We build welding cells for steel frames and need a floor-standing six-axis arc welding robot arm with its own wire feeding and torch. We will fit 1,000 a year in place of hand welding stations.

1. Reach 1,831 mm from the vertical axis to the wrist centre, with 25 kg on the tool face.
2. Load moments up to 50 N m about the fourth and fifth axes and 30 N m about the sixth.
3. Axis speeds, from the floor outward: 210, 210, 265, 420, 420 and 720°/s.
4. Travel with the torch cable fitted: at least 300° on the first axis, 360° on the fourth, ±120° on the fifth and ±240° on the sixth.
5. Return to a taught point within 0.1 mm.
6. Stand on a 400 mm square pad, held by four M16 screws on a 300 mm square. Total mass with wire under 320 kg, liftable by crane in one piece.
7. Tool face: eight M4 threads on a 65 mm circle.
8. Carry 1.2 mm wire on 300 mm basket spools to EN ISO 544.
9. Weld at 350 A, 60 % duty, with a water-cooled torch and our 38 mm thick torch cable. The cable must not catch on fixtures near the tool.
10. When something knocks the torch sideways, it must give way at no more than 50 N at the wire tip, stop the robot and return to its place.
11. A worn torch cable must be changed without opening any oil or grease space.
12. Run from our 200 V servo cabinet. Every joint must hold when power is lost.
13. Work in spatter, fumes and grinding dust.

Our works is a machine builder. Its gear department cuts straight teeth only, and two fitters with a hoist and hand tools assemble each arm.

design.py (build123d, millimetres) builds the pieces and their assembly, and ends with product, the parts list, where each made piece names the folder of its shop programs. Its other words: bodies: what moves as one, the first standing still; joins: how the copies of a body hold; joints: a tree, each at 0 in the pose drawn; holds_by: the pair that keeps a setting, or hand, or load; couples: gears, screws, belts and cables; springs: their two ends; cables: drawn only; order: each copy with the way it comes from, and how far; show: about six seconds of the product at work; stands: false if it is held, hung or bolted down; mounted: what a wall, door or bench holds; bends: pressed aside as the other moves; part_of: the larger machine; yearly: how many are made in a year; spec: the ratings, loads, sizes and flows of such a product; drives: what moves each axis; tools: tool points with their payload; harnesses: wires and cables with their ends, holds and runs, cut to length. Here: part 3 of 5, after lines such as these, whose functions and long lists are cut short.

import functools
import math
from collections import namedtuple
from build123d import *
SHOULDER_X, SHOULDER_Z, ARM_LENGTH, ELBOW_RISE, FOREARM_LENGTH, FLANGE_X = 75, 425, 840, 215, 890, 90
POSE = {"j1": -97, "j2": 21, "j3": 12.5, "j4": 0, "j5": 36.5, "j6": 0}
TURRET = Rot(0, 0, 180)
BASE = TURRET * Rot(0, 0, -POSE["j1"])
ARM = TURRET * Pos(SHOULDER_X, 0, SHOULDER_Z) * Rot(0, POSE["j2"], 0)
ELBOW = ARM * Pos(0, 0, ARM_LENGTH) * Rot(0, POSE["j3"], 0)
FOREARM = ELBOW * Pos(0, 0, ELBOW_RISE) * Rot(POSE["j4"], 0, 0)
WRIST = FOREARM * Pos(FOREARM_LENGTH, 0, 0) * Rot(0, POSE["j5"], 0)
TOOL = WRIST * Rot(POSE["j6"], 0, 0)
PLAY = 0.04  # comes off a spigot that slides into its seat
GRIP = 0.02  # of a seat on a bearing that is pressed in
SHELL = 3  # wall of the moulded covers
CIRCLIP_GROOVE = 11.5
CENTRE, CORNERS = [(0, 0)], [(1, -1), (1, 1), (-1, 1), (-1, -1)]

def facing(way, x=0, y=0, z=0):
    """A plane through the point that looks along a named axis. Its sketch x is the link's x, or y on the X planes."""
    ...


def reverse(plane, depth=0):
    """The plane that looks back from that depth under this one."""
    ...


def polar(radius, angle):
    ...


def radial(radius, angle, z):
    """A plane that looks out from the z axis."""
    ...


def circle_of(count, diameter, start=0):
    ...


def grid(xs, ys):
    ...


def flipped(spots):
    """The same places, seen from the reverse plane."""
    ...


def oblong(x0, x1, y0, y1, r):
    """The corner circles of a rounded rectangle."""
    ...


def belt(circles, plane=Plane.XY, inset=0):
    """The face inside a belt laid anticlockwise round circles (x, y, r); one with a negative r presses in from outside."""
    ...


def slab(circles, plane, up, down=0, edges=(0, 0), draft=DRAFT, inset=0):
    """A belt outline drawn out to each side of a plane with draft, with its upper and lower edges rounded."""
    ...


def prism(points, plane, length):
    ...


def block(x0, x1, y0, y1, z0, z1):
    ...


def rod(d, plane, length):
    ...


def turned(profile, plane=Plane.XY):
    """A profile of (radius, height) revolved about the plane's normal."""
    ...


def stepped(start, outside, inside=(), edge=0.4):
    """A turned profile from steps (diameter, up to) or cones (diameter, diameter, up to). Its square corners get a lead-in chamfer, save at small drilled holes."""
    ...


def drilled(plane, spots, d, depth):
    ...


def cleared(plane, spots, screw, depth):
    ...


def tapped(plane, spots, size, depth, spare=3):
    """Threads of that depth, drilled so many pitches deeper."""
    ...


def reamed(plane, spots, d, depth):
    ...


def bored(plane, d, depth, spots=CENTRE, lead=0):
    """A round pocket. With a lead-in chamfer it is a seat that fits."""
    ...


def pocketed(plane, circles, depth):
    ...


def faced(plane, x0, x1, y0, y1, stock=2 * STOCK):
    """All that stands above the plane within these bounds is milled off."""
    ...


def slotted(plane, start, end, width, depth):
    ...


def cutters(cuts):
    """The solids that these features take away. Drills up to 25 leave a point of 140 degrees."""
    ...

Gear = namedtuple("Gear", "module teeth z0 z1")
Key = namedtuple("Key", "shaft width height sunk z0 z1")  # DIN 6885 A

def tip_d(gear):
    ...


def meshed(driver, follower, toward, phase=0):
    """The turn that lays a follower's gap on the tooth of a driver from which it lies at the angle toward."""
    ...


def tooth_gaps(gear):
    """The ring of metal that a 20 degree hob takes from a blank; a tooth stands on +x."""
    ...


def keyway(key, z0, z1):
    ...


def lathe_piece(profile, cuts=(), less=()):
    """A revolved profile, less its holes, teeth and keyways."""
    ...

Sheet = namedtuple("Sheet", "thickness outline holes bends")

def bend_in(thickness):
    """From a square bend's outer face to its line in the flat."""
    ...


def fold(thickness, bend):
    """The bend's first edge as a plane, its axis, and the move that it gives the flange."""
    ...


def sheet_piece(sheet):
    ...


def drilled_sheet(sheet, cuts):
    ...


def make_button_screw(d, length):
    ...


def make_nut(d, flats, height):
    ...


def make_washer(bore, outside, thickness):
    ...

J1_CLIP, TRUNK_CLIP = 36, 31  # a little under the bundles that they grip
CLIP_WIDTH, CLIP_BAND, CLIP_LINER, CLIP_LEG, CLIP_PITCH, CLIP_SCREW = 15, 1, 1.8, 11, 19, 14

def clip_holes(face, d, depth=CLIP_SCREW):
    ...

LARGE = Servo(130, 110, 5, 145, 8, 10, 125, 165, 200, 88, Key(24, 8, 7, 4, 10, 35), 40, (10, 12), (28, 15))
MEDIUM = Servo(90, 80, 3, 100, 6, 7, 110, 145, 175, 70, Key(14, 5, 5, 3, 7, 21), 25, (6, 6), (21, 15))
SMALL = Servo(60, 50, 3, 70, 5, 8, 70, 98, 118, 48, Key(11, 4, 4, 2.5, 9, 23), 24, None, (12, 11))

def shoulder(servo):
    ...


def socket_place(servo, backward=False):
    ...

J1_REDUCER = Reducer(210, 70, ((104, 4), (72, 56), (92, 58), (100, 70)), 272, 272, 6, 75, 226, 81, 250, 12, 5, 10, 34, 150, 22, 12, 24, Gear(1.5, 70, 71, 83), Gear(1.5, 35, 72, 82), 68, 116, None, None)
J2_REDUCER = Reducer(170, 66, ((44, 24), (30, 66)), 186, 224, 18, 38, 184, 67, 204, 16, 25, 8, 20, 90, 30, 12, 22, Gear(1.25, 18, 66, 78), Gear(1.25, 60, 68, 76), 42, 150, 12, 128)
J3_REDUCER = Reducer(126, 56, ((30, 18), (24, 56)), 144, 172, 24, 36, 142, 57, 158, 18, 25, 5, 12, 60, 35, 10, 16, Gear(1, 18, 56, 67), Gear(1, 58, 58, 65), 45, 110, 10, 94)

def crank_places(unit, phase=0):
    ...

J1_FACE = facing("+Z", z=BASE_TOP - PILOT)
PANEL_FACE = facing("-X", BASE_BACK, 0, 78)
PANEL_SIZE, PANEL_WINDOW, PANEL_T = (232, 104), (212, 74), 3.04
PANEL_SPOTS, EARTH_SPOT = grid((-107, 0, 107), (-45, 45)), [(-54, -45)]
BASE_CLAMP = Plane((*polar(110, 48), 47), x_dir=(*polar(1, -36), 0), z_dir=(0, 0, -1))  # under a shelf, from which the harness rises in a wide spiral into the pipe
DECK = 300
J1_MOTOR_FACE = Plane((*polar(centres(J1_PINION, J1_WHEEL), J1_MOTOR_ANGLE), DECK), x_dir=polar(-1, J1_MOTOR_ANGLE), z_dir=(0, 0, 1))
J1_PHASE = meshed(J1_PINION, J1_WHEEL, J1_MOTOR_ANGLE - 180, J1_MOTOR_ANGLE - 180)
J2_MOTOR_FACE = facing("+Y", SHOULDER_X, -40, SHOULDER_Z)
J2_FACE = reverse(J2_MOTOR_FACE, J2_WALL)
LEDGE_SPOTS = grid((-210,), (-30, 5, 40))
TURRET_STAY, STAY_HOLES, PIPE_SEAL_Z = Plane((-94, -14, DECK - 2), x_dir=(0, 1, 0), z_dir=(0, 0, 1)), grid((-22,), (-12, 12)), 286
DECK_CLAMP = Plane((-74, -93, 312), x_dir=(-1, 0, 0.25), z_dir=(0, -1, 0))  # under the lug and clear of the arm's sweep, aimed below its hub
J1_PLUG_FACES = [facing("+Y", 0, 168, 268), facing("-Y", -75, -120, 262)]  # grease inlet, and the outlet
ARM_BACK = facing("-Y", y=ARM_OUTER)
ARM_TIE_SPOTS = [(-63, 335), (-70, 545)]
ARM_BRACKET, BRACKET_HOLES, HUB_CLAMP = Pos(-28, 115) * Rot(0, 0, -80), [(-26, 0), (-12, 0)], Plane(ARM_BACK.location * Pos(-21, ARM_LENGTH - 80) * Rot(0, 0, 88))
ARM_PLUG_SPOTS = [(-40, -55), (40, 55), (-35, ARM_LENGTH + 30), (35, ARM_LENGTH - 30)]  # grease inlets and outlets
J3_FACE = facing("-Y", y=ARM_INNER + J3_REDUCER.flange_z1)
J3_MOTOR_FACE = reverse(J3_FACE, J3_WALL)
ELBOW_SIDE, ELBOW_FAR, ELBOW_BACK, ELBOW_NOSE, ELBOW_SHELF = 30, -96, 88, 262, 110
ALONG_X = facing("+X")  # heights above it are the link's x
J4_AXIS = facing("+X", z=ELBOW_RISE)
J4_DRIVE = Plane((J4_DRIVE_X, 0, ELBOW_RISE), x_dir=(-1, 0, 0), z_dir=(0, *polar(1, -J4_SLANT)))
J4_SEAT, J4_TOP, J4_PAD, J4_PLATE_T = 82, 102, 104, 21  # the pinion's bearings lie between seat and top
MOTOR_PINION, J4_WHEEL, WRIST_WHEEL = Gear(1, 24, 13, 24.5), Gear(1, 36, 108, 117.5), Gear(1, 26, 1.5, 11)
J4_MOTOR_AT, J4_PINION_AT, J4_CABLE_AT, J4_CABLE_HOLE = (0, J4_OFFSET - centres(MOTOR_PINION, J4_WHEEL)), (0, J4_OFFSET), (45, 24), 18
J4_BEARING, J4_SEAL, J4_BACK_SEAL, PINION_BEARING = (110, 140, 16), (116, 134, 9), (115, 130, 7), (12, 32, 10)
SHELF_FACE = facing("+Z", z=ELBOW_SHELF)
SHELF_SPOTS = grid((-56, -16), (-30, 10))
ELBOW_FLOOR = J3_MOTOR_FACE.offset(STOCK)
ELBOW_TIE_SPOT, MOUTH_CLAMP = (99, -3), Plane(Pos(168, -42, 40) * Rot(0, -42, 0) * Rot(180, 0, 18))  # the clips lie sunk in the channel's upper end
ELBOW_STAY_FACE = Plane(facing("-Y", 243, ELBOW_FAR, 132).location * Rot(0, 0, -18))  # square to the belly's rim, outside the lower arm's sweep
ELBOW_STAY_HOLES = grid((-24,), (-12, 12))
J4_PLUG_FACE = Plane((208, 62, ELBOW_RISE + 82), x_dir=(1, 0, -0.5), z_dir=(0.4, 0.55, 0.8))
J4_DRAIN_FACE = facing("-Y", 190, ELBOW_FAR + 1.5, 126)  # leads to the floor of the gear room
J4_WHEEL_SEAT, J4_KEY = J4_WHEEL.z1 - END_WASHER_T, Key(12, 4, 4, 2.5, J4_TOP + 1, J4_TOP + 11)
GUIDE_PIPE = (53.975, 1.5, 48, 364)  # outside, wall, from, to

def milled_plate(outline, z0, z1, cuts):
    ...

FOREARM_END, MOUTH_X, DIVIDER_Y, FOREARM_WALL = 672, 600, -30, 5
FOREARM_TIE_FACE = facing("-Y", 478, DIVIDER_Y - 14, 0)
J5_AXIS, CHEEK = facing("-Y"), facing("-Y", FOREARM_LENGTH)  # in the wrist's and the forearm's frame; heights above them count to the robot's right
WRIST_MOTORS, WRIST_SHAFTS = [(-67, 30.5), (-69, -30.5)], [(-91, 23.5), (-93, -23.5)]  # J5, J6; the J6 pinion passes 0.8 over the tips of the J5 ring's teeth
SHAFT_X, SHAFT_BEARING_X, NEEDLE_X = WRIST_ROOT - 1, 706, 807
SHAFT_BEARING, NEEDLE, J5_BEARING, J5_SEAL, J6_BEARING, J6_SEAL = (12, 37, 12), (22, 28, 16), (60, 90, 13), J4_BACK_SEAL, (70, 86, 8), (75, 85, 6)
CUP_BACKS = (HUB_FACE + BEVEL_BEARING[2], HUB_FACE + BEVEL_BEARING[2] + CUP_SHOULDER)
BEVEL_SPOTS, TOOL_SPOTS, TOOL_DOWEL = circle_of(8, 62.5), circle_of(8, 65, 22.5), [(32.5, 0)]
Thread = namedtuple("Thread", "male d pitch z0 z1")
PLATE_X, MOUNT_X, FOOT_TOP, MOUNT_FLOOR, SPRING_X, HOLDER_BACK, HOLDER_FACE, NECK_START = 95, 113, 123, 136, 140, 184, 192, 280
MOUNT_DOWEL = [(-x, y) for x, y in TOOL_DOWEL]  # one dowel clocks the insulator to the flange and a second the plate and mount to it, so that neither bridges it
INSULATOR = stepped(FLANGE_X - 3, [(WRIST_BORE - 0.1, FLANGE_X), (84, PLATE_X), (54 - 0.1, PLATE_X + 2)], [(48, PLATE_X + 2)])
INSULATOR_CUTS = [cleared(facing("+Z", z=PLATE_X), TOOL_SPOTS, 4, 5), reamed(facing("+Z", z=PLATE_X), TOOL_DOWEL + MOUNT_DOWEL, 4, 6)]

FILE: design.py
# The screws' heads bear on a steel ring, which spreads their 44 kN over a laminate ring, with 30 to 50 MPa across its plies; so they do not bridge the insulator
PRESSURE_X, HEAD_X = FOOT_TOP + 3, FOOT_TOP + 6
SCREW_RING = stepped(FOOT_TOP, [(73.6, PRESSURE_X)], [(50, PRESSURE_X)], edge=0.3)
PRESSURE_RING = stepped(PRESSURE_X, [(72, HEAD_X)], [(54, HEAD_X)], edge=0.3)
SCREW_RING_CUTS, PRESSURE_RING_CUTS = ([drilled(facing("-Z", z=x), TOOL_SPOTS, 4.2, 3.5)] for x in (FOOT_TOP, PRESSURE_X))
TOOL_PLATE = [(0, 0, 46), (-101, 26, 4), (-101, -26, 4)]
SIDE_SPOTS = grid((-99.5,), (-18, 18))
TOOL_PLATE_CUTS = [bored(facing("+Z", z=MOUNT_X), 48, 18.5), bored(facing("+Z", z=MOUNT_X), 54, 2.5, lead=0.3), cleared(facing("+Z", z=MOUNT_X), TOOL_SPOTS, 5, 18), cleared(facing("+Z", z=MOUNT_X), SIDE_SPOTS, 4, 18),
                   bored(facing("-Z", z=PLATE_X), 54, 2.5, lead=0.3), bored(facing("-Z", z=PLATE_X), 8, 5, SIDE_SPOTS), reamed(facing("+Z", z=MOUNT_X), MOUNT_DOWEL, 4, 19)]
SIDE_FACE, SIDE_PLATE_T = facing("-Y", 162, -94, 0), 11
SIDE_PLATE = oblong(MOUNT_X - SIDE_FACE.origin.X, 44, -30, 30, 2)
DISC_SPOTS = grid((-16, 16), (-16, 16))
SIDE_END = facing("+X", 44, 18, SIDE_PLATE_T / 2)
SIDE_PLATE_CUTS = [cleared(facing("+Z", z=SIDE_PLATE_T), DISC_SPOTS, 5, SIDE_PLATE_T), tapped(facing("-X", MOUNT_X - SIDE_FACE.origin.X, 0, SIDE_PLATE_T / 2), grid((-18, 18), (0,)), 4, 9), tapped(SIDE_END, CENTRE, 4, 9),
                   cleared(facing("-Z"), grid((-32,), (-14, 14)), 5, SIDE_PLATE_T)]
SENSOR_DISC = stepped(SIDE_PLATE_T, [(86, 18), (82, 20), (86, 28)], [(20, 28)], edge=1)
SENSOR_DISC_CUTS = [tapped(facing("-Z", z=SIDE_PLATE_T), DISC_SPOTS, 5, 11), drilled(facing("-Z", z=SIDE_PLATE_T), circle_of(6, 70), 6.6, 17.5)]
CAP_SEAT, CAP_THREAD, NUT_THREAD = 186, Thread(True, 92, 1.5, 189, 195.5), Thread(True, 30, 1.5, 299, 312)
# Crash mount: the spring seats the neck holder on six balls with 450 N. From 11 N m, 35 N at the wire, it tips over any two of them by up to 8 degrees,
# or it is pushed straight back; after one degree a switch has lifted off the seat ring and stops the robot.
# It is a closed cartridge. Three screws hold the seat ring, and have 4 of thread before the spring's 14 of preload begin; the cap only covers them.
RING_BACK, RING_FRONT, RING_DOWEL, RING_SCREW_SPOTS, CRASH_TILT = 193.5, 202.5, [(41, 0)], circle_of(3, 82, 60), 8
BALL_D, BALL_SEAT, BALL_SPOTS = 8, 6, circle_of(6, 58)
BALL_X = HOLDER_FACE + math.sqrt(BALL_D ** 2 - BALL_SEAT ** 2) / 2
HOLDER_PIN, SWITCH_SPOTS = [(0, 29)], circle_of(2, 50, 150)  # the pin runs loose in the ring, and leads the holder back to the same balls
FOOT_D, FOOT_FLAT = 74, 39.5
FOOT_SCREWS, FOOT_PIN = [radial(FOOT_FLAT, 45 + 90 * k, MOUNT_X + 5.5) for k in range(4)], radial(FOOT_D / 2, 270, MOUNT_X + 4)
MOUNT_FOOT = stepped(MOUNT_X - 2, [(54 - PLAY, MOUNT_X), (FOOT_D - PLAY, FOOT_TOP)], [(48, FOOT_TOP)])
MOUNT_FOOT_CUTS = [cleared(facing("+Z", z=FOOT_TOP), TOOL_SPOTS, 5, 10), reamed(facing("+Z", z=FOOT_TOP), MOUNT_DOWEL, 4, 11), reamed(FOOT_PIN, CENTRE, 4 - GRIP, 7.5), *(tapped(face.offset(-2.5), CENTRE, 4, 9, spare=2) for face in FOOT_SCREWS)]
TORCH_MOUNT = stepped(MOUNT_X, [(80, 147), (80, 104, 156), (104, 162), (101, 165), (104, 169), (102, 171), (104, CAP_SEAT), (89.5, CAP_THREAD.z0), (CAP_THREAD.d, CAP_THREAD.z1)],
                      [(FOOT_D, MOUNT_FLOOR), (54, SPRING_X), (74, CAP_THREAD.z1)], edge=0.6)
TORCH_MOUNT_CUTS = [*(pocketed(Plane((0, 0, MOUNT_X), x_dir=face.z_dir, z_dir=(0, 0, -1)), oblong(FOOT_FLAT, 52, -12, 12, 4), 11) for face in FOOT_SCREWS), slotted(facing("-Z", z=MOUNT_X), (0, 34), (0, 43), 4, 7)]
TORCH_MOUNT_HOLES = [*(cleared(face, CENTRE, 4, 3) for face in FOOT_SCREWS), reamed(facing("+Z", z=CAP_THREAD.z1), RING_DOWEL, 3, 4.5), tapped(facing("+Z", z=CAP_THREAD.z1), RING_SCREW_SPOTS, 4, 19.5)]
SEAT_RING = stepped(RING_BACK, [(74 - PLAY, CAP_THREAD.z1), (89.5, RING_FRONT)], [(45, RING_FRONT)])
SEAT_RING_CUTS = [reamed(facing("-Z", z=RING_BACK), BALL_SPOTS, BALL_D - 1.5 * GRIP, 3), drilled(facing("-Z", z=RING_BACK), flipped(HOLDER_PIN), 9, 9.5), reamed(facing("-Z", z=CAP_THREAD.z1), RING_DOWEL, 3, 8)]
SEAT_RING_HOLES = [cleared(facing("+Z", z=RING_FRONT), RING_SCREW_SPOTS, 4, 7)]
MOUNT_CAP = stepped(CAP_SEAT, [(100, 213), (92, 72, 226), (60.2, 228.6), (63, 62.2, 231)], [(CAP_THREAD.d, 196), (CAP_THREAD.d + 0.6, RING_FRONT + 5), (74, 213), (52, 231)], edge=0.6)

MOUNT_CAP_CUTS = [pocketed(Plane((0, 0, 213), x_dir=(x, y, 0), z_dir=(0, 0, 1)), oblong(48, 62, -12, 12, 4), 17) for x, y in circle_of(4, 2, 85)]  # spanner flats
NECK_D, NECK_APEX, NECK_BEND, NECK_RADIUS, NECK_TAIL, NECK_TAP, NECK_KEY = 19, 400, 22, 120, 60, 20, 4
CABLE_BORE, CABLE_KEY, CABLE_LOCKS = 32, (19, 5), [radial(20, angle, 240) for angle in (0, 180)]  # two keys take the cable's twist; two set screws, under the boot, its pull
NECK_HOLDER = stepped(HOLDER_BACK, [(71, HOLDER_FACE), (40, 295), (27.5, NUT_THREAD.z0), (NUT_THREAD.d, NUT_THREAD.z1)],
                      [(CABLE_BORE, NECK_START), (NECK_D + PLAY, NUT_THREAD.z1)])
NECK_HOLDER_CUTS = [reamed(facing("-Z", z=HOLDER_BACK), BALL_SPOTS, BALL_SEAT, 9), reamed(facing("-Z", z=HOLDER_BACK), flipped(HOLDER_PIN), 4 - GRIP, 9), tapped(facing("-Z", z=HOLDER_BACK), flipped(SWITCH_SPOTS), 5, 10),
                    slotted(facing("-Z", z=HOLDER_BACK), (0, -CABLE_KEY[0]), (0, CABLE_KEY[0]), NECK_KEY, CABLE_KEY[1]), slotted(facing("+Z", z=NUT_THREAD.z1), (0, 6), (0, 18), NECK_KEY, 6)]
NECK_HOLDER_HOLES = [tapped(face, CENTRE, 4, 6) for face in CABLE_LOCKS]
# The torch cable ends in an insulated socket, which gives the neck's plug current, gas, wire and water, and takes the switches' leads
CABLE_END_X, PLUG_BACK, PLUG_FRONT, CORE_D, GAS_BORE = 160, 232, 272, 15, 6
NECK_SEAL, NECK_SEAL_X, WATER_R, WATER_PORTS = 16.6, (246, 256, 266), 11.2, {1: 251, -1: 261}  # each water way by its side
SWITCH_SOCKET = radial(18, 60, CABLE_END_X + 6)
BOOT = [(34, 226), (30, 256), (23, 256), (23, 252), (28.5, 252), (31.6, 228.5), (29, 228.5), (29, 226)]  # its beads are stretched into the cap's groove and over the sleeve; its 2 mm wall folds as the torch tips
GRIP_END = 295.5
GRIP_SLEEVE = stepped(251, [(48.6, 256), (60, 50, GRIP_END)], [(39.9, GRIP_END)])
GRIP_SLEEVE_CUTS = [pocketed(Plane((0, 0, GRIP_END), x_dir=(x, y, 0), z_dir=(0, 0, 1)), oblong(23, 34, -6, 6, 3.5), 18) for x, y in circle_of(4, 2, 70)]
NECK_NUT = stepped(296, [(43, 304), (43, 34, 319), (34, 321), (37, 329), (37, 28, 334)], [(NUT_THREAD.d, 313), (NUT_THREAD.d + 0.6, 316), (NECK_D + 0.3, 334)])
SENSE_FACE = radial(20, 105, 301)
NECK_NUT_CUTS = [bored(SENSE_FACE.offset(2), 9, 2), tapped(SENSE_FACE, CENTRE, 4, 7), *(faced(facing(way, side * 16, 0, 328), -12, 12, -8, 8) for way, side in (("+X", 1), ("-X", -1)))]
SENSE_POST = 12
SENSE_POST_CUTS = [tapped(facing("+Z", z=SENSE_POST), CENTRE, 4, 5.5)]
NECK_COLLAR = stepped(NUT_THREAD.z1, [(26, 316)], [(NECK_D, 316)])
NOZZLE_AXIS = Pos(NECK_APEX, 0, 0) * Rot(0, NECK_BEND, 0) * ALONG_X.location
NOZZLE_THREAD = Thread(True, 24, 1.5, 49.5, NECK_TAIL)
NOZZLE_SEAT = stepped(36, [(29, 47), (21.9, NOZZLE_THREAD.z0), (NOZZLE_THREAD.d, NECK_TAIL)], [(NECK_D, NECK_TAIL)])
NOZZLE = stepped(47, [(27, 67), (25.6, 69), (27, 86), (25.6, 88), (27, 108), (27, 23, 123)], [(NOZZLE_THREAD.d, 61), (NOZZLE_THREAD.d + 0.6, 65), (22, 100), (22, 17, 118), (17, 123)])
HOLDER_THREAD, TIP_THREAD = Thread(True, 12, 1.75, 42, 56), Thread(True, 6, 1, 87, 93)
TIP_HOLDER = stepped(HOLDER_THREAD.z0, [(HOLDER_THREAD.d, HOLDER_THREAD.z1), (9.5, NECK_TAIL), (CORE_D, 72), (14, 95)], [(5, 95)])
TIP_HOLDER_CUTS = [tapped(facing("+Z", z=95), CENTRE, 6, 10), drilled(facing("-Z", z=HOLDER_THREAD.z0), CENTRE, GAS_BORE, 38), drilled(facing("+X", 7, 0, 77), CENTRE, 2.5, 15)]
CONTACT_TIP = stepped(TIP_THREAD.z0, [(TIP_THREAD.d, TIP_THREAD.z1), (4.6, 95), (9, 112), (9, 5, 121)], [(2.5, 111), (1.4, 121)], edge=0.2)
WIRE_TIP = 136
Spring = namedtuple("Spring", "wire outer coils free fitted")
MOUNT_SPRING, BRAKE_SPRING, PRESSURE_SPRING = Spring(6.5, 72, 2, 58, HOLDER_BACK - SPRING_X), Spring(2.5, 28, 4, 40, 28), Spring(2, 16, 4, 28, 22)


def make_spring(spring):
    return make_washer(spring.outer - 2 * spring.wire, spring.outer, spring.fitted)


def make_mount_spring():
    return make_spring(MOUNT_SPRING)


def make_mount_foot():
    return lathe_piece(MOUNT_FOOT, MOUNT_FOOT_CUTS)


def make_pressure_ring():
    return lathe_piece(PRESSURE_RING, PRESSURE_RING_CUTS)


def make_insulator():
    return lathe_piece(INSULATOR, INSULATOR_CUTS)


def make_screw_insulator():
    return lathe_piece(SCREW_RING, SCREW_RING_CUTS)


def make_tool_plate():
    return milled_plate(TOOL_PLATE, PLATE_X, MOUNT_X, TOOL_PLATE_CUTS)


def make_side_plate():
    return milled_plate(SIDE_PLATE, 0, SIDE_PLATE_T, SIDE_PLATE_CUTS)


def make_sensor_disc():
    return lathe_piece(SENSOR_DISC, SENSOR_DISC_CUTS)


def make_torch_mount():
    return lathe_piece(TORCH_MOUNT, TORCH_MOUNT_CUTS + TORCH_MOUNT_HOLES)


def make_seat_ring():
    return lathe_piece(SEAT_RING, SEAT_RING_CUTS + SEAT_RING_HOLES)


def make_mount_cap():
    return lathe_piece(MOUNT_CAP, MOUNT_CAP_CUTS)


def make_neck_holder():
    return lathe_piece(NECK_HOLDER, NECK_HOLDER_CUTS + NECK_HOLDER_HOLES)


def make_crash_switch():
    """With its plunger pressed in by half a millimetre."""
    return lathe_piece(stepped(HOLDER_BACK - 8, [(7, HOLDER_BACK), (5, HOLDER_FACE - 0.5), (2, RING_BACK)], edge=0))


def make_cable_end():
    with BuildPart() as part:
        add(turned(stepped(CABLE_END_X, [(26, PLUG_FRONT)], [(GAS_BORE, PLUG_BACK - 1), (NECK_D, PLUG_FRONT)])))
        for side, x in WATER_PORTS.items():
            add([rod(2, facing("+Z", side * WATER_R, 0, CABLE_END_X), x - CABLE_END_X), rod(2.5, facing("+X" if side > 0 else "-X", z=x), 12.3)], mode=Mode.SUBTRACT)
    return part.part


def make_cable_end_sleeve():
    reach, length = CABLE_KEY
    with BuildPart() as part:
        add(turned(stepped(CABLE_END_X, [(36, HOLDER_BACK - 8), (40, HOLDER_BACK), (CABLE_BORE - PLAY, NECK_START - 0.5)], [(26, PLUG_FRONT), (NECK_D + 0.2, NECK_START - 0.5)])))
        with PolarLocations(0, 2):
            add(block(PLAY - NECK_KEY / 2, NECK_KEY / 2 - PLAY, 14, reach, HOLDER_BACK, HOLDER_BACK + length - 0.5))
        add(cutters([pocketed(SWITCH_SOCKET, oblong(-3.3, 3.3, -2.3, 2.3, 0.2), 3), *(bored(face, 4.2, 6) for face in CABLE_LOCKS)]), mode=Mode.SUBTRACT)
    return part.part


def make_sense_post():
    return lathe_piece(stepped(-7, [(4, 0), (10, SENSE_POST)], edge=0), SENSE_POST_CUTS)


def make_boot():
    return lathe_piece(BOOT)


def make_grip_sleeve():
    return lathe_piece(GRIP_SLEEVE, GRIP_SLEEVE_CUTS)


def make_neck_nut():
    return lathe_piece(NECK_NUT, NECK_NUT_CUTS)


def make_neck_collar():
    """Its key clocks the neck in the holder's slot."""
    with BuildPart() as part:
        add([turned(NECK_COLLAR), block(PLAY - NECK_KEY / 2, NECK_KEY / 2 - PLAY, NECK_D / 2 + 0.5, 12.4, NUT_THREAD.z1 - 5, NUT_THREAD.z1)])
    return part.part


def along_neck(d, start, tail=NECK_TAIL, aside=0):
    """A round rod along the neck's bend, from the tool's x to that far past the apex."""
    run, drop = polar(tail, -NECK_BEND)
    with BuildPart() as part:
        with BuildLine() as path:
            FilletPolyline((start, aside, 0), (NECK_APEX, aside, 0), (NECK_APEX + run, aside, drop), radius=NECK_RADIUS)
        with BuildSketch(facing("+X", start, aside)):
            Circle(d / 2)
        sweep(path=path.line)
    return part.part


def make_neck():
    """The live copper core. Water runs down one side, round a chamber behind the tip holder, and back up the other."""
    grooves = [(x, 2, NECK_SEAL) for x in NECK_SEAL_X] + [(x, 4, 16) for x in WATER_PORTS.values()]
    with BuildPart() as part:
        add([along_neck(CORE_D, PLUG_FRONT), turned(stepped(PLUG_BACK, [(NECK_D, PLUG_FRONT)]), ALONG_X)])
        add([turned(stepped(x - width / 2, [(NECK_D + 1, x + width / 2)], [(d, x + width / 2)], edge=0), ALONG_X) for x, width, d in grooves], mode=Mode.SUBTRACT)
        add([along_neck(GAS_BORE, PLUG_BACK), turned(stepped(28, [(13.4, 38)], [(7.6, 38)], edge=0), Plane(NOZZLE_AXIS))], mode=Mode.SUBTRACT)
        for side, x in WATER_PORTS.items():
            add([along_neck(2.5, x - 2, 30, side * 5.25), rod(2, facing("+Y" if side > 0 else "-Y", x, side * 5.25), 5)], mode=Mode.SUBTRACT)
        add(rod(HOLDER_THREAD.d, Plane(NOZZLE_AXIS).offset(NECK_TAIL - NECK_TAP), NECK_TAP + 1), mode=Mode.SUBTRACT)
    return part.part


def make_neck_insulation():
    """Glass and mica between core and jacket, with a collar at each end."""
    with BuildPart() as part:
        add([along_neck(CORE_D + 1, NECK_START), rod(NECK_D, ALONG_X.offset(PLUG_FRONT), NECK_START - PLUG_FRONT)])
        add(along_neck(CORE_D + PLAY, PLUG_FRONT - 1, NECK_TAIL + 1), mode=Mode.SUBTRACT)
        add(turned(stepped(NECK_TAIL, [(21.9, NECK_TAIL + 7)], [(CORE_D + 0.2, NECK_TAIL + 7)], edge=0), Plane(NOZZLE_AXIS)))
    return part.part


def make_neck_jacket():
    with BuildPart() as part:
        add(along_neck(NECK_D, NECK_START))
        add(along_neck(CORE_D + 1 + PLAY, NECK_START - 1, NECK_TAIL + 1), mode=Mode.SUBTRACT)
    return part.part


def make_nozzle_seat():
    return lathe_piece(NOZZLE_SEAT)


def make_nozzle():
    return lathe_piece(NOZZLE)


def make_tip_holder():
    return lathe_piece(TIP_HOLDER, TIP_HOLDER_CUTS)


def make_contact_tip():
    return lathe_piece(CONTACT_TIP)


# ---------------------------------------------------------------- wire feeder, in the elbow's frame
STAY_T, PLATE_T, GUSSET_T = 4.76, 6.35, 7.94
FEEDER = (-440, -165, -48, 150, 130, 310)
FEEDER_SEAM, FEEDER_FOOT = 124, ELBOW_SHELF + STAY_T
FEEDER_SPOTS = grid((-310, -200), (-15, 60))
# Two geared rolls pinch the wire in V grooves of 60 degrees. The spring presses the upper one on with 160 N through its arm, and they pull 95 N
WIRE_D, ROLL_D, ROLL_GAP, ROLL_GEAR = 1.2, 40, 0.2, Gear(1, 40, -9.5, -5.5)
ROLL_PITCH, GROOVE_DEPTH = ROLL_D + ROLL_GAP, WIRE_D - ROLL_GAP / 2
FEED_ROLL = facing("+Y", -260, 0, ELBOW_RISE - ROLL_PITCH / 2)
ARM_PIVOT, ARM_SIDES = facing("+Y", FEED_ROLL.origin.X - 45, 0, ELBOW_RISE + ROLL_PITCH / 2), (7, 23)
TENSION_SEAT = facing("+Z", FEED_ROLL.origin.X + 38, sum(ARM_SIDES) / 2, ARM_PIVOT.origin.Z + 8)
TENSION_THREAD = Thread(True, 6, 1, 3, 38)
GUARD_PATH, GUARD_BEND, GUARD_RIBS = [(FEEDER[0] - 10, 0, ELBOW_RISE), (-650, 0, ELBOW_RISE), (-700, 0, 150)], 90, 32
FEED_MOTOR_SPOTS, FEEDER_TOP, FEEDER_LID_SPOTS = grid((-25, 25), (28,)), facing("+Z", z=FEEDER[5]), grid((-380, -225), (FEEDER_SEAM - 8,))
FEEDER_CUTS = [tapped(facing("-Z", z=FEEDER_FOOT), flipped(FEEDER_SPOTS), 6, 16.5), cleared(FEED_ROLL.offset(-10), FEED_MOTOR_SPOTS, 5, 8), cleared(FEEDER_TOP, FEEDER_LID_SPOTS, 4, SHELL)]
FEED_MOTOR_CUTS, FEEDER_LID_CUTS = [tapped(FEED_ROLL.offset(-18), FEED_MOTOR_SPOTS, 5, 11)], [tapped(FEEDER_TOP.offset(-SHELL), FEEDER_LID_SPOTS, 4, 10)]
COUPLINGS, COUPLING_LENGTH = [(-131, 120, 119), (-136, 135, 106), (-142, 104, 122)], 80  # gas, water out, water back
CONTROL_SOCKET, CURRENT_BOOT, BOOT_LENGTH = (FEEDER[1] + 22, 105, 252), (FEEDER[1] + 26, 98, 196), 72
BOOT_NECK = Plane(CURRENT_BOOT, x_dir=(2, -3, 0), z_dir=(3, 2, -4))
PORT_BLOCK, WATER_INLETS, GAS_INLET = (-402, -356, 52, 106, 112, FEEDER[4] + 1), [(-402, 80, 120), (-402, 96, 120)], (FEEDER[0], 114, 186)  # the water goes in under the feeder, past its flow switch
# The bracket is one long Z: a rail turned down along the near side, which rises over the J3 cap, and a web turned up on the far side
RAIL_Y, RAIL_ENDS, RAIL_LOW, RAIL_HIGH, RAIL_STEP = 107, (-322, 56), 66, 89, (-100, -55)
WEB_Y, WEB_ENDS, WEB_TOPS, DECK_EDGE = -62, (-150, 10), (140, 156), -40
RAIL_BEND, WEB_BEND = RAIL_Y - bend_in(STAY_T), WEB_Y + bend_in(STAY_T)
COUPLING_FOOT, COUPLING_SPOTS = facing("-Z", -165, 74, FEEDER_FOOT), [(-11, 0), (11, 0)]
COUPLING_CUTS = [tapped(COUPLING_FOOT, COUPLING_SPOTS, 6, 10)]
HOSE_CLIP, HOSE_CLAMP = 16, facing("+Y", -312, RAIL_Y, 106)
HOSE_CLIP_SPOT = [(0, HOSE_CLIP / 2 + CLIP_LEG)]
FEEDER_BRACKET_CUTS = [tapped(Plane(SHELF_FACE.location.inverse() * HOSE_CLAMP.location), [*HOSE_CLIP_SPOT, (60, 12)], 6, 7)]  # the second is spare


def down_the_rail(z):
    """Where a height on the rail lies in the bracket's flat."""
    return RAIL_BEND + FEEDER_FOOT - bend_in(STAY_T) - z


def up_the_web(z):
    return WEB_BEND + ELBOW_SHELF + bend_in(STAY_T) - z


FEEDER_BRACKET = Sheet(STAY_T, [(WEB_ENDS[1], up_the_web(WEB_TOPS[1]), 10), (WEB_ENDS[1], 18, 10), (RAIL_ENDS[1], 44, 10), (RAIL_ENDS[1], down_the_rail(RAIL_HIGH), 4),
                                (RAIL_STEP[1], down_the_rail(RAIL_HIGH), 20), (RAIL_STEP[0], down_the_rail(RAIL_LOW), 20), (RAIL_ENDS[0], down_the_rail(RAIL_LOW), 4),
                                (RAIL_ENDS[0], DECK_EDGE, 8), (WEB_ENDS[0], DECK_EDGE, 5), (WEB_ENDS[0], up_the_web(WEB_TOPS[0]), 10)],
                       [*((x, y, 9) for x, y in SHELF_SPOTS), *((x, y, 6.6) for x, y in FEEDER_SPOTS), *((COUPLING_FOOT.origin.X + x, COUPLING_FOOT.origin.Y, 6.6) for x, _ in COUPLING_SPOTS), (-255, 24, 80)],  # the lightening hole
                       [(*grid(RAIL_ENDS, (RAIL_BEND,)), -90), (*grid(WEB_ENDS[::-1], (WEB_BEND,)), 90)])


def make_feeder_bracket():
    return drilled_sheet(FEEDER_BRACKET, FEEDER_BRACKET_CUTS)


def feeder_shell(keep):
    with BuildPart() as part:
        for inset, mode in ((0, Mode.ADD), (SHELL, Mode.SUBTRACT)):
            box = block(*(v + inset * (-1) ** k for k, v in enumerate(FEEDER)))
            add(box.chamfer(17 - inset / 2, None, box.edges()), mode=mode)
        split(bisect_by=facing("+Y", y=FEEDER_SEAM), keep=keep)
    return part.part


def make_feeder_case():
    back, front = FEEDER[:2]
    with BuildPart() as part:
        add(feeder_shell(Keep.BOTTOM))
        add(slab(oblong(back + 20, front - 20, -29, 30, 8), FEEDER_TOP, 4, draft=30))  # hood over the rolls
        add(slab(oblong(back + 24, front - 28, 80, 108, 3), FEEDER_TOP, 0, 1, draft=0), mode=Mode.SUBTRACT)  # sunk strip along the seam
        add([rod(22, facing("+Z", x, y, FEEDER_FOOT), 22) for x, y in FEEDER_SPOTS])
        add(block(back + 2, front - 2, -18, -10, 150, 290))  # drive plate
        add(turned(stepped(FEED_ROLL.origin.X + 13, [(4, 14, front - 66), (14, front - 2), (58, front + 30), (46, GUIDE_PIPE[2] + 20)], [(3, GUIDE_PIPE[2] + 20)]), J4_AXIS))  # torch adapter
        add(make_button_screw(5, 4).moved(J4_AXIS.location * radial(22.4, 30, -74).location))  # its clamp screw
        add(turned(stepped(back - 22, [(18, back + 2), (12, -290), (12, 4, FEED_ROLL.origin.X - 13)], [(3, FEED_ROLL.origin.X - 13)]), J4_AXIS))  # wire inlet
        add(block(front - 45, front + 22, -80, -46, 232, 278))  # inching switch
        add(rod(32, facing("-X", *CONTROL_SOCKET), 24))
        add(turned(stepped(-28, [(50, 20), (50, 40, 26)], edge=0), facing("+X", *CURRENT_BOOT)))
        add(turned(stepped(0, [(34, 28, BOOT_LENGTH)], edge=0), BOOT_NECK))
        add(block(*PORT_BLOCK))
        add(turned(stepped(-11, [(14, ARM_SIDES[0] - PLAY), (10 - PLAY, ARM_SIDES[1] + PLAY), (14, ARM_SIDES[1] + 3)], edge=0), ARM_PIVOT))
        add([slab(oblong(-9, 9, -27, 9, 2), TENSION_SEAT.offset(-19), 0, 18, draft=0), rod(TENSION_THREAD.d, TENSION_SEAT.offset(-20), 20 + TENSION_THREAD.z1)])
        add(rod(10.1, FEED_ROLL.offset(-18), 8), mode=Mode.SUBTRACT)
        add(rod(3, J4_AXIS.offset(back - 1), 300), mode=Mode.SUBTRACT)
        add(cutters(FEEDER_CUTS), mode=Mode.SUBTRACT)
    return part.part


def make_feeder_lid():
    with BuildPart() as part:
        add(feeder_shell(Keep.TOP))
        add([slab(oblong(x - 12, x + 12, y - 8, y + 15, 3), FEEDER_TOP.offset(-SHELL), 0, 10, draft=0) for x, y in FEEDER_LID_SPOTS])
        add(cutters(FEEDER_LID_CUTS), mode=Mode.SUBTRACT)
    return part.part


def make_feed_motor():
    """Worm gear motor with its encoder, behind the drive plate."""
    x, _, z = FEED_ROLL.origin
    with BuildPart() as part:
        add(block(x - 32, x + 32, -44, -18, z - 36, z + 26))
        add(block(x - 70, x - 30, -44, -18, z - 40, z + 10))
        add(rod(24, facing("-X", x - 70, -31, z - 15), 80))
        add([rod(10.1, FEED_ROLL.offset(-40), 22), *cutters(FEED_MOTOR_CUTS)], mode=Mode.SUBTRACT)
    return part.part


def roll_steps():
    half, root = GROOVE_DEPTH * math.tan(math.radians(30)), ROLL_D - 2 * GROOVE_DEPTH
    return [(tip_d(ROLL_GEAR), ROLL_GEAR.z1), (30, -5), (ROLL_D, -half), (ROLL_D, root, 0), (root, ROLL_D, half), (ROLL_D, 6)]


def make_feed_roll():
    return lathe_piece(stepped(-17.9, [(10, -9.9), (16, ROLL_GEAR.z0), *roll_steps(), (16, 12)], edge=0), less=[tooth_gaps(ROLL_GEAR)])


def make_pressure_roll():
    return lathe_piece(stepped(ROLL_GEAR.z0, [*roll_steps(), (14, ARM_SIDES[0] - PLAY), (10 - PLAY, ARM_SIDES[1] + PLAY), (14, ARM_SIDES[1] + 3)], edge=0), less=[tooth_gaps(ROLL_GEAR)])


def make_pressure_arm():
    roll, rod_at = (plane.origin.X - ARM_PIVOT.origin.X for plane in (FEED_ROLL, TENSION_SEAT))
    with BuildPart() as part:
        add(slab(oblong(-9, rod_at + 12, -8, 8, 3), ARM_PIVOT.offset(ARM_SIDES[0]), ARM_SIDES[1] - ARM_SIDES[0], draft=0))
        add(cutters([bored(ARM_PIVOT.offset(ARM_SIDES[1]), 10, 17, [(0, 0), (roll, 0)]), bored(TENSION_SEAT, 7.5, 17)]), mode=Mode.SUBTRACT)
    return part.part


def make_pressure_spring():
    return make_spring(PRESSURE_SPRING)


def make_pressure_knob():
    return lathe_piece(stepped(TENSION_THREAD.z0, [(11.6, PRESSURE_SPRING.fitted), (24, 42)], [(TENSION_THREAD.d, 42)]))


def guard_path():
    with BuildLine() as path:
        FilletPolyline(*GUARD_PATH, radius=GUARD_BEND)
    return path.wire()


def make_bend_guard():
    """A ribbed sleeve round the conduit, pushed onto the wire inlet."""
    path = guard_path()
    with BuildPart() as part:
        with BuildSketch(J4_AXIS.offset(GUARD_PATH[0][0])):
            Circle(10.5)
            Circle(8.98, mode=Mode.SUBTRACT)
        sweep(path=path)
        add([make_washer(19, 25, 4).moved(Plane(path @ (k / GUARD_RIBS), z_dir=path % (k / GUARD_RIBS)).location) for k in range(1, GUARD_RIBS)])
    return part.part


def make_dust_cap(strap, lean):
    """Its ring sits on the coupling's nipple, and the cap hangs on the strap."""
    with BuildPart() as part:
        add([make_washer(9.3, 14, 2), block(6, 10, -2.5, 2.5, 0, 2)])
        with Locations(Pos(9, 0, 1) * Rot(0, lean, 0)):
            add([block(0, strap - 2, -2.4, 2.4, -0.9, 0.9), turned(stepped(-1, [(14, 12)], [(0, 1), (10, 12)], edge=0), facing("+Z", strap))])
    return part.part


def make_coupling_block():
    """Three brass quick couplings on a foot."""
    x, y, z = COUPLING_FOOT.origin
    with BuildPart() as part:
        for place in COUPLINGS:
            add(turned(stepped(0, [(10, 10), (15, 34), (12, 42), (15, 58), (13, 70), (10, COUPLING_LENGTH)], edge=0), facing("-X", *place)))
        add(prism([(y, z + 1), (106, z + 1), (132, 102), (138, 110), (121, 124), (104, 127), (y, 127)], facing("+X", x - 1), 6))
        add(slab(oblong(-18, 18, -7, 7, 3), COUPLING_FOOT, 0, 14.5, draft=0))
        add(cutters(COUPLING_CUTS), mode=Mode.SUBTRACT)
    return part.part


# ---------------------------------------------------------------- wire spool and its brackets, on the turret
SPOOL_X, SPOOL_Z, SPOOL_D, SPOOL_WIDTH, SPOOL_BORE = -330, 514, 300, 100, 50.5  # basket spool BS 300, EN ISO 544, at its least: the bore may be 2.5 more and the width 3
GUSSET_X, BRACKET_Y, GUIDE_Z = -172, 190, 716
GUSSET, BEND_IN = facing("+X", GUSSET_X - GUSSET_T), bend_in(GUSSET_T)
SPOOL_ARM_FACE = facing("-Y", y=BRACKET_Y + PLATE_T)
SPOOL_AXIS = facing("+Y", SPOOL_X, BRACKET_Y + PLATE_T, SPOOL_Z)
SPOOL_ARM_SPOTS = grid((-325, -217), (383, 652))


def round_the_corner(x):
    """Where the turret's x on the bracket's side plate lies in its flat."""
    return BRACKET_Y - 2 * BEND_IN + GUSSET_X - x


# The three large holes keep clear of the bend
SPOOL_BRACKET = Sheet(GUSSET_T, [(-45, DECK + 2 * BEND_IN - 54, 6), (55, DECK + 2 * BEND_IN - 54, 6), (55, 330, 5), (135, 330, 8), (135, DECK, 5), (round_the_corner(-350), DECK, 5),
                                 (round_the_corner(-350), 675, 5), (BRACKET_Y - 26, 675, 0), (BRACKET_Y - 32, 628, 0), (-45, 335, 10)],
                      [(135, 517, 46), (130, 440, 46), (128, 375, 30), (round_the_corner(SPOOL_X), SPOOL_Z, 21), *((round_the_corner(x), z, 9) for x, z in SPOOL_ARM_SPOTS), *((y, DECK + 2 * BEND_IN + x - GUSSET_X, 9) for x, y in LEDGE_SPOTS)],
                      [((55, DECK + BEND_IN), (-45, DECK + BEND_IN), -90), ((BRACKET_Y - BEND_IN, 675), (BRACKET_Y - BEND_IN, DECK), -90)])
GUIDE_HOLE = (-478, 812)
SPOOL_ARM = Sheet(PLATE_T, [(-362, 365, 6), (-190, 365, 6), (-190, 672, 6), (-250, 672, 5), (-288, 695, 0), (-288, 735, 10), (-395, 835, 20), (-515, 835, 12), (-500, 786, 12), (-410, 782, 20), (-362, 735, 10)],
                  [(SPOOL_X, SPOOL_Z, 11), (*GUIDE_HOLE, 16.2), *((x, z, 9) for x, z in SPOOL_ARM_SPOTS)], [((-430, 782), (-430, 835), -25), ((-362, GUIDE_Z - bend_in(PLATE_T)), (-288, GUIDE_Z - bend_in(PLATE_T)), -90)])
GUIDE_FACE = SPOOL_ARM_FACE.location * fold(PLATE_T, SPOOL_ARM.bends[1])[2] * fold(PLATE_T, SPOOL_ARM.bends[0])[2] * Pos(*GUIDE_HOLE, PLATE_T)
SPOOL_SEAT, HUB_FLOOR, HUB_THREAD, SPINDLE_THREAD = 20, 100, Thread(True, 48, 2, 126, 137), Thread(True, 10, 1.5, 117, 150)
BRAKE_KEY, BRAKE_CLIP, KNOB_FACE, KNOB_END = Key(12, 4, 4, 2.5, HUB_FLOOR + 1, HUB_FLOOR + 9), HUB_FLOOR + 11, HUB_FLOOR + 3 + BRAKE_SPRING.fitted, 154
HUB_FLANGE, DRIVE_PIN, BASKET_TURN = (108, 10), (10, 24), 64
DRIVE_SPOT = [polar(44.5, 10)]  # the drive pin of EN ISO 544 brings the brake to the basket, so that no drag reaches the nut
SPOOL_SPINDLE = stepped(0, [(38, SPOOL_SEAT - HUB_FLANGE[1]), (19.85, HUB_FLOOR - 1), (BRAKE_KEY.shaft - PLAY, BRAKE_CLIP), (CIRCLIP_GROOVE, BRAKE_CLIP + 1.15), (BRAKE_KEY.shaft - PLAY, BRAKE_CLIP + 3),
                            (7.6, SPINDLE_THREAD.z0), (SPINDLE_THREAD.d, SPINDLE_THREAD.z1)])
SPOOL_SPINDLE_CUTS = [tapped(facing("-Z"), CENTRE, 10, 18), slotted(facing("+X", BRAKE_KEY.shaft / 2), (0, BRAKE_KEY.z0 + 2), (0, BRAKE_KEY.z1 - 2), BRAKE_KEY.width, BRAKE_KEY.sunk)]
SPOOL_HUB_CUTS = [drilled(facing("-Z", z=SPOOL_SEAT - HUB_FLANGE[1]), flipped(DRIVE_SPOT), DRIVE_PIN[0] - 0.1, HUB_FLANGE[1] + 0.5)]
SPOOL_HUB = stepped(SPOOL_SEAT - HUB_FLANGE[1], [(HUB_FLANGE[0], SPOOL_SEAT), (SPOOL_BORE - 0.2, SPOOL_SEAT + SPOOL_WIDTH + 3), (45, HUB_THREAD.z0), (HUB_THREAD.d, HUB_THREAD.z1)], [(20, HUB_FLOOR), (36, HUB_THREAD.z1)])
SPOOL_NUT = stepped(SPOOL_SEAT + SPOOL_WIDTH, [(68, 125), (62, HUB_THREAD.z1)], [(SPOOL_BORE + 0.5, HUB_THREAD.z0 - 3), (SPOOL_BORE + 0.5, HUB_THREAD.d, HUB_THREAD.z0 - 1.5), (HUB_THREAD.d, HUB_THREAD.z1)], edge=0.8)
SPOOL_NUT_CUTS = [pocketed(Plane((0, 0, HUB_THREAD.z1), x_dir=(x, y, 0), z_dir=(0, 0, 1)), oblong(28, 40, -6, 6, 5), 12) for x, y in circle_of(6, 2)]  # finger flutes
# The keyed washer takes the hub's drag, so that none reaches spring and knob, and the circlip keeps the hub on without them
BRAKE_WASHER = stepped(HUB_FLOOR, [(34, HUB_FLOOR + 3), (22.4, BRAKE_CLIP - 1)], [(BRAKE_KEY.shaft, BRAKE_CLIP - 1)])
BRAKE_KNOB = stepped(KNOB_FACE, [(34, KNOB_END)], edge=1)
BRAKE_KNOB_CUTS = [tapped(facing("+Z", z=KNOB_END), CENTRE, 10, 26), *(faced(facing(way, side * 9, 0, KNOB_END - 4), -20, 20, -8, 8, 9) for way, side in (("+X", 1), ("-X", -1)))]
BASKET_WIRE, BASKET_CORE, SPOKE_PITCH, COIL_D = 4, 86, 45, 256


def make_spool_bracket():
    return sheet_piece(SPOOL_BRACKET)


def make_spool_arm():
    return sheet_piece(SPOOL_ARM)


def make_spool_spindle():
    return lathe_piece(SPOOL_SPINDLE, SPOOL_SPINDLE_CUTS)


def make_spool_hub():
    return lathe_piece(SPOOL_HUB, SPOOL_HUB_CUTS)


def make_spool_nut():
    return lathe_piece(SPOOL_NUT, SPOOL_NUT_CUTS)


def make_brake_washer():
    return lathe_piece(BRAKE_WASHER, less=[keyway(BRAKE_KEY, HUB_FLOOR, BRAKE_CLIP)])


def make_brake_spring():
    return make_spring(BRAKE_SPRING)


def make_brake_knob():
    return lathe_piece(BRAKE_KNOB, BRAKE_KNOB_CUTS)


def make_basket():
    r, rim, eye = BASKET_WIRE / 2, (SPOOL_D - BASKET_WIRE) / 2, (SPOOL_BORE + BASKET_WIRE) / 2
    spokes = {angle: BASKET_CORE - 8 if angle % 180 else eye for angle in range(0, 360, SPOKE_PITCH)}
    with BuildPart() as part:
        with BuildSketch(Plane.YZ):
            with Locations(*grid((rim, eye), (r, SPOOL_WIDTH - r))):
                RectangleRounded(BASKET_WIRE, BASKET_WIRE, 1.7)
        revolve(axis=Axis.Z)
        for z in (r, SPOOL_WIDTH - r):
            add([rod(3.2, radial(start, angle, z), rim - start) for angle, start in spokes.items()])
            for angle in (0, 180):  # a chord braces each long spoke against its neighbour
                near, far = (Vector(*polar(BASKET_CORE - 5, a), z) for a in (angle, angle + SPOKE_PITCH))
                add(rod(2.6, Plane(near, z_dir=far - near), (far - near).length))
        add([rod(2.8, facing("+Z", *polar(BASKET_CORE - 1.4, angle), r), SPOOL_WIDTH - 2 * r) for angle in spokes])
        with Locations((*DRIVE_SPOT[0], 0.6)):
            add(make_washer(DRIVE_PIN[0] + 0.5, DRIVE_PIN[0] + 6.5, 2.8))  # the drive pin's eye
    return part.part


def make_wire_coil():
    layers = [(COIL_D - 1.2 * (k % 2), COIL_D - 1.2 * (1 - k % 2), 7.7 + 4.025 * k) for k in range(23)]
    return lathe_piece(stepped(3.7, layers, [(2 * BASKET_CORE, layers[-1][-1])], edge=0))


def make_conduit_gland():
    return lathe_piece(stepped(-22, [(12, 16, -16), (16, 0), (24, 7), (14, 10, 26)], [(3, 26)], edge=0))


# ---------------------------------------------------------------- connector panel, encoder board and harness supports
# name: (x, y, hole, flange)
SOCKETS = {"power": (-26, 0, 50, 56), "signal": (20, -19, 25, 31), "feeder": (18, 23, 16, 22), "current": (-80, -12, 24, 32)}
HOSE_UNIONS = [(x, 26, 8, 13) for x in (-94, -77, -60)]
CRIMP_BACK = 26  # how far a socket that is crimped to the harness stands behind the panel
LUG_FACE, LUG_SPOTS, LUG_T = facing("-Y", 0, -6, -20), [(-10, 0), (10, 0)], 3  # one M8 lug for each pair of welding cores
LUG_CUTS = [tapped(LUG_FACE, LUG_SPOTS, 8, 14)]
BOARD_AT, BOARD_SIZE, BOARD_T, STANDOFF = (68, 0), (54, 66), 1.6, 8
BOARD_HOLES = grid((-22, 22), (-28, 28))
ENCODER_NETS = [["+5V", "GND", "BAT", f"D{n}P", f"D{n}N", "SCREEN"] for n in range(1, 7)]  # the screens reach the earthed panel by the board's four standoffs
TRUNK_NETS = ["VIN", "GND", *(net for nets in ENCODER_NETS for net in nets[3:5]), "SCREEN", "SCREEN"]
BOARD_SPOTS = [(BOARD_AT[0] + x, y) for x, y in BOARD_HOLES]
BOX_SPOTS, BATTERY_LEAD = [(BOARD_AT[0], -18), (BOARD_AT[0], 18)], (35, 4)
PANEL = Sheet(PANEL_T, [(x * PANEL_SIZE[0] / 2, y * PANEL_SIZE[1] / 2, 6) for x, y in CORNERS],
              [*((x, y, d + 0.2) for x, y, d, _ in [*SOCKETS.values(), *HOSE_UNIONS]), *((x, y, 5.5) for x, y in PANEL_SPOTS + EARTH_SPOT), *((x, y, 5.4) for x, y in BOARD_SPOTS), *((x, y, 4.5) for x, y in BOX_SPOTS), (*BATTERY_LEAD, 8)], [])
STAY_CLIPS, BRACKET_CLIPS, ELBOW_STAY_CLIPS = 190, 47, 27  # the clamp's middle, in the flat
HARNESS_STAY = Sheet(STAY_T, [(-32, -22, 3), (STAY_CLIPS + 14, -22, 5), (STAY_CLIPS + 14, 22, 5), (-32, 22, 3)], [(x, y, 5.5) for x, y in STAY_HOLES], [((0, 22), (0, -22), 90)])
HARNESS_BRACKET = Sheet(STAY_T, [(-34, -9, 3), (BRACKET_CLIPS + 18, -9, 3), (BRACKET_CLIPS + 18, 34, 5), (BRACKET_CLIPS - 18, 34, 5), (14, 9, 4), (-34, 9, 3)], [(x, y, 5.5) for x, y in BRACKET_HOLES], [((4, 9), (4, -9), 40)])
# The elbow stay points the harness along J3, so that the joint's turn spreads over the whole loop
ELBOW_STAY = Sheet(STAY_T, [(-32, -22, 3), (ELBOW_STAY_CLIPS + 18, -22, 5), (ELBOW_STAY_CLIPS + 18, 22, 5), (-32, 22, 3)], [(x, y, 5.5) for x, y in ELBOW_STAY_HOLES], [((0, 22), (0, -22), 90)])
STAY_CLAMP = Plane(fold(STAY_T, HARNESS_STAY.bends[0])[2] * Pos(STAY_CLIPS, -12, STAY_T) * Rot(0, 0, 55))
BRACKET_CLAMP = Plane(fold(STAY_T, HARNESS_BRACKET.bends[0])[2] * Pos(BRACKET_CLIPS, 0, STAY_T))
ELBOW_STAY_CLAMP = Plane(fold(STAY_T, ELBOW_STAY.bends[0])[2] * Pos(ELBOW_STAY_CLIPS, -12) * Rot(0, 180, 0))

STAY_CUTS, BRACKET_CUTS, ELBOW_STAY_CUTS = [clip_holes(STAY_CLAMP, J1_CLIP, 7)], [clip_holes(BRACKET_CLAMP, TRUNK_CLIP, 7)], [clip_holes(ELBOW_STAY_CLAMP, TRUNK_CLIP, 7)]
BOX_CUTS = [tapped(facing("-Z"), BOX_SPOTS, 4, 10.5)]


def make_panel():
    return sheet_piece(PANEL)


@functools.cache
def make_standoff():
    return make_washer(3, 5.48, PANEL_T + STANDOFF)


def make_harness_stay():
    return drilled_sheet(HARNESS_STAY, STAY_CUTS)


def make_harness_bracket():
    return drilled_sheet(HARNESS_BRACKET, BRACKET_CUTS)


def make_elbow_stay():
    return drilled_sheet(ELBOW_STAY, ELBOW_STAY_CUTS)


@functools.cache
def make_panel_socket(d, flange):
    """Its flange lies on z = 0, and its threaded neck goes through the panel."""
    return lathe_piece(stepped(-14, [(d, 0), (flange, 3), (d, 18)], [(0, 6), (d - 4, 18)], edge=0))


def make_crimp_socket(d, flange):
    """It comes on the harness and goes through the panel from behind: its flange lies under z = 0."""
    return lathe_piece(stepped(-CRIMP_BACK, [(0.6 * d, d - 2, -14), (d - 2, -3), (flange, 0), (d, 21)], [(0, 9), (d - 4, 21)], edge=0))


def make_current_socket():
    with BuildPart() as part:
        add([block(-19, 19, -6, 8, -30, -6), turned(stepped(-6, [(18, 18)], [(0, -2), (13, 18)], edge=0))])
        add(cutters(LUG_CUTS), mode=Mode.SUBTRACT)
    return part.part


def make_current_socket_housing():
    """A bush through the panel, and a trough round the lugs."""
    d, flange = SOCKETS["current"][2:]
    with BuildPart() as part:
        add([block(-22, 22, -flange / 2, flange / 2, -32, 0), rod(d, Plane.XY, 21)])
        add([block(-19.5, 19.5, -flange, 12, -33, -6), rod(18, Plane.XY.offset(-6), 27)], mode=Mode.SUBTRACT)
    return part.part


def make_socket_nut(d):
    return make_nut(d, d + 5, 4)


def make_battery_box():
    with BuildPart() as part:
        add(slab(oblong(BATTERY_LEAD[0] - 6, BOARD_AT[0], BATTERY_LEAD[1] - 6, BATTERY_LEAD[1] + 6, 4), Plane.XY, 6, draft=0))
        add(slab(oblong(BOARD_AT[0] - 27, BOARD_AT[0] + 34, -34, 34, 8), Plane.XY, 62, edges=(3, 0)))
        add(rod(7.6, facing("-Z", *BATTERY_LEAD), PANEL_T))  # bushing of the leads
        add(cutters(BOX_CUTS), mode=Mode.SUBTRACT)
    return part.part


def make_encoder_board():
    with BuildPart() as part:
        with BuildSketch():
            Rectangle(*BOARD_SIZE)
            with Locations(*BOARD_HOLES):
                Circle(1.6, mode=Mode.SUBTRACT)
        extrude(amount=BOARD_T)
    return part.part


@functools.cache
def make_tie_mount():
    """The screw stands at the origin, and the bundle lies along x over the bridge."""
    with BuildPart() as part:
        extrude(belt(oblong(-22, 7, -7, 7, 3)), 3)
        add(block(-20, -8, -7, 7, 3, 8))
        add([block(-17, -11, -7, 7, 3, 5.5), rod(5.5, Plane.XY, 3)], mode=Mode.SUBTRACT)
    return part.part


# ---------------------------------------------------------------- places
def fitted(part, link, plane=Plane.XY, spots=CENTRE):
    """A copy of the part at each spot of a link's plane."""
    return [link * plane.location * Pos(x, y) * part for x, y in spots]


def up(z):
    return Pos(0, 0, z)


OVER = Rot(180, 0, 0)
J1_UNIT, J2_UNIT, J3_UNIT = BASE * J1_FACE.location, TURRET * J2_FACE.location, ELBOW * J3_FACE.location
J1_CASE, J2_CASE, J3_CASE = TURRET * J1_FACE.location, J2_UNIT * Rot(0, 0, -POSE["j2"]), J3_UNIT * Rot(0, 0, POSE["j3"])
J4_SLOPE, J4_FIXED, J4_LINE = ELBOW * J4_DRIVE.location, ELBOW * J4_AXIS.location, FOREARM * ALONG_X.location
J5_FIXED, J5_LINE, J6_FIXED, J6_LINE = FOREARM * CHEEK.location, WRIST * J5_AXIS.location, WRIST * ALONG_X.location, TOOL * ALONG_X.location
LARGE_MOTORS = [TURRET * reverse(face).location for face in (J1_MOTOR_FACE, J2_MOTOR_FACE)]
J3_MOTOR = ELBOW * reverse(J3_MOTOR_FACE).location
SMALL_MOTORS = [J4_SLOPE * Pos(*J4_MOTOR_AT, J4_PAD + J4_PLATE_T) * Rot(0, 180, 90), *(J4_LINE * Pos(y, z, FOREARM_END) * Rot(0, 0, 90) for y, z in WRIST_MOTORS)]
MOTOR_SOCKETS = [LARGE_MOTORS[0] * socket_place(LARGE, True), LARGE_MOTORS[1] * socket_place(LARGE), J3_MOTOR * Rot(0, 0, -90) * socket_place(MEDIUM), *(motor * socket_place(SMALL, k > 0) for k, motor in enumerate(SMALL_MOTORS))]
CRANKS = [[J1_UNIT * place for place in crank_places(J1_REDUCER, J1_PHASE + POSE["j1"])], [J2_UNIT * place for place in crank_places(J2_REDUCER)], [J3_UNIT * place for place in crank_places(J3_REDUCER)]]
J4_PINION = J4_SLOPE * Pos(*J4_PINION_AT) * Rot(0, 0, meshed(MOTOR_PINION, J4_WHEEL, 90))
SHAFTS = [J4_LINE * Pos(y, z, SHAFT_X) * Rot(0, 0, meshed(MOTOR_PINION, WRIST_WHEEL, math.degrees(math.atan2(z - v, y - u)))) for (u, v), (y, z) in zip(WRIST_MOTORS, WRIST_SHAFTS)]
PANEL_PLACE, SPOOL_PLACE, NOZZLE_PLACE, SIDE_PLACE = BASE * PANEL_FACE.location, TURRET * SPOOL_AXIS.location, TOOL * NOZZLE_AXIS, TOOL * SIDE_FACE.location
STAY = TURRET * TURRET_STAY.location
BRACKET = ARM * ARM_BACK.location * ARM_BRACKET
ELBOW_STAY_PLACE = ELBOW * ELBOW_STAY_FACE.location
TIE_MOUNTS = [*(ARM * ARM_BACK.location * Pos(x, z) * Rot(0, 0, 90) for x, z in ARM_TIE_SPOTS), ELBOW * ELBOW_FLOOR.location * Pos(*ELBOW_TIE_SPOT) * Rot(0, 0, 195), FOREARM * FOREARM_TIE_FACE.location]
# name, place, the body that carries it, and the way of the harness along its x, from the base outward
CLAMPS = {"J1": [("base", BASE * BASE_CLAMP.location, "base", 1), ("turret", STAY * STAY_CLAMP.location, "turret", 1)],
          "Trunk": [("deck", TURRET * DECK_CLAMP.location, "turret", -1), ("shoulder hub", BRACKET * BRACKET_CLAMP.location, "lower_arm", -1),
                    ("elbow hub", ARM * HUB_CLAMP.location, "lower_arm", 1), ("elbow stay", ELBOW_STAY_PLACE * ELBOW_STAY_CLAMP.location, "elbow", 1), ("mouth", ELBOW * MOUTH_CLAMP.location, "elbow", -1)]}
Clip = namedtuple("Clip", "size d number hold place body")
J1_CLIPS, TRUNK_CLIPS = ([Clip(size, d, 2 * n + k, f"{name} {k}", place * Pos(sense * (k - 1.5) * CLIP_PITCH, 0), body) for n, (name, place, body, sense) in enumerate(CLAMPS[size]) for k in (1, 2)]
                         for size, d in (("J1", J1_CLIP), ("Trunk", TRUNK_CLIP)))
PINION_BEARINGS = [J4_PINION * up(J4_SEAT + k * PINION_BEARING[2]) for k in (0, 1)]
MOTOR_PINIONS = [SMALL_MOTORS[0] * up(shoulder(SMALL) + MOTOR_PINION.z1) * OVER, *SMALL_MOTORS[1:]]  # at J4 with its teeth toward the motor
SHAFT_BEARINGS = [shaft * up(SHAFT_BEARING_X - SHAFT_X + k * SHAFT_BEARING[2]) for shaft in SHAFTS for k in (1, 0)]
BEVEL_BEARINGS = [J5_LINE * up(CUP_BACKS[0]) * OVER, J5_LINE * up(CUP_BACKS[1])]
SHIMS = {"Pinion shim": (12, 18), "Bevel shim": (17, 24), "Pinion bearing shim": (25, 32), "J5 ring shim": (60, 70), "Bevel ring shim": (70, 75), "J6 bearing shim": (81, 86), "J4 ring shim": (110, 120), "J4 bearing shim": (130, 140)}
SHAFT_ENDS = [*(motor * up(MOTOR_PINION.z1) for motor in SMALL_MOTORS), *(shaft * up(WRIST_WHEEL.z0) * OVER for shaft in SHAFTS), J4_PINION * up(J4_WHEEL_SEAT)]
SENSE_POINTS = [SIDE_PLACE * SIDE_END.location * up(SENSE_POST), J6_LINE * SENSE_FACE.location]
GREASE_PLUGS = [*(TURRET * face.location for face in J1_PLUG_FACES), *(ARM * ARM_BACK.location * Pos(x, z, -2) for x, z in ARM_PLUG_SPOTS), ELBOW * J4_PLUG_FACE.location, ELBOW * J4_DRAIN_FACE.location]
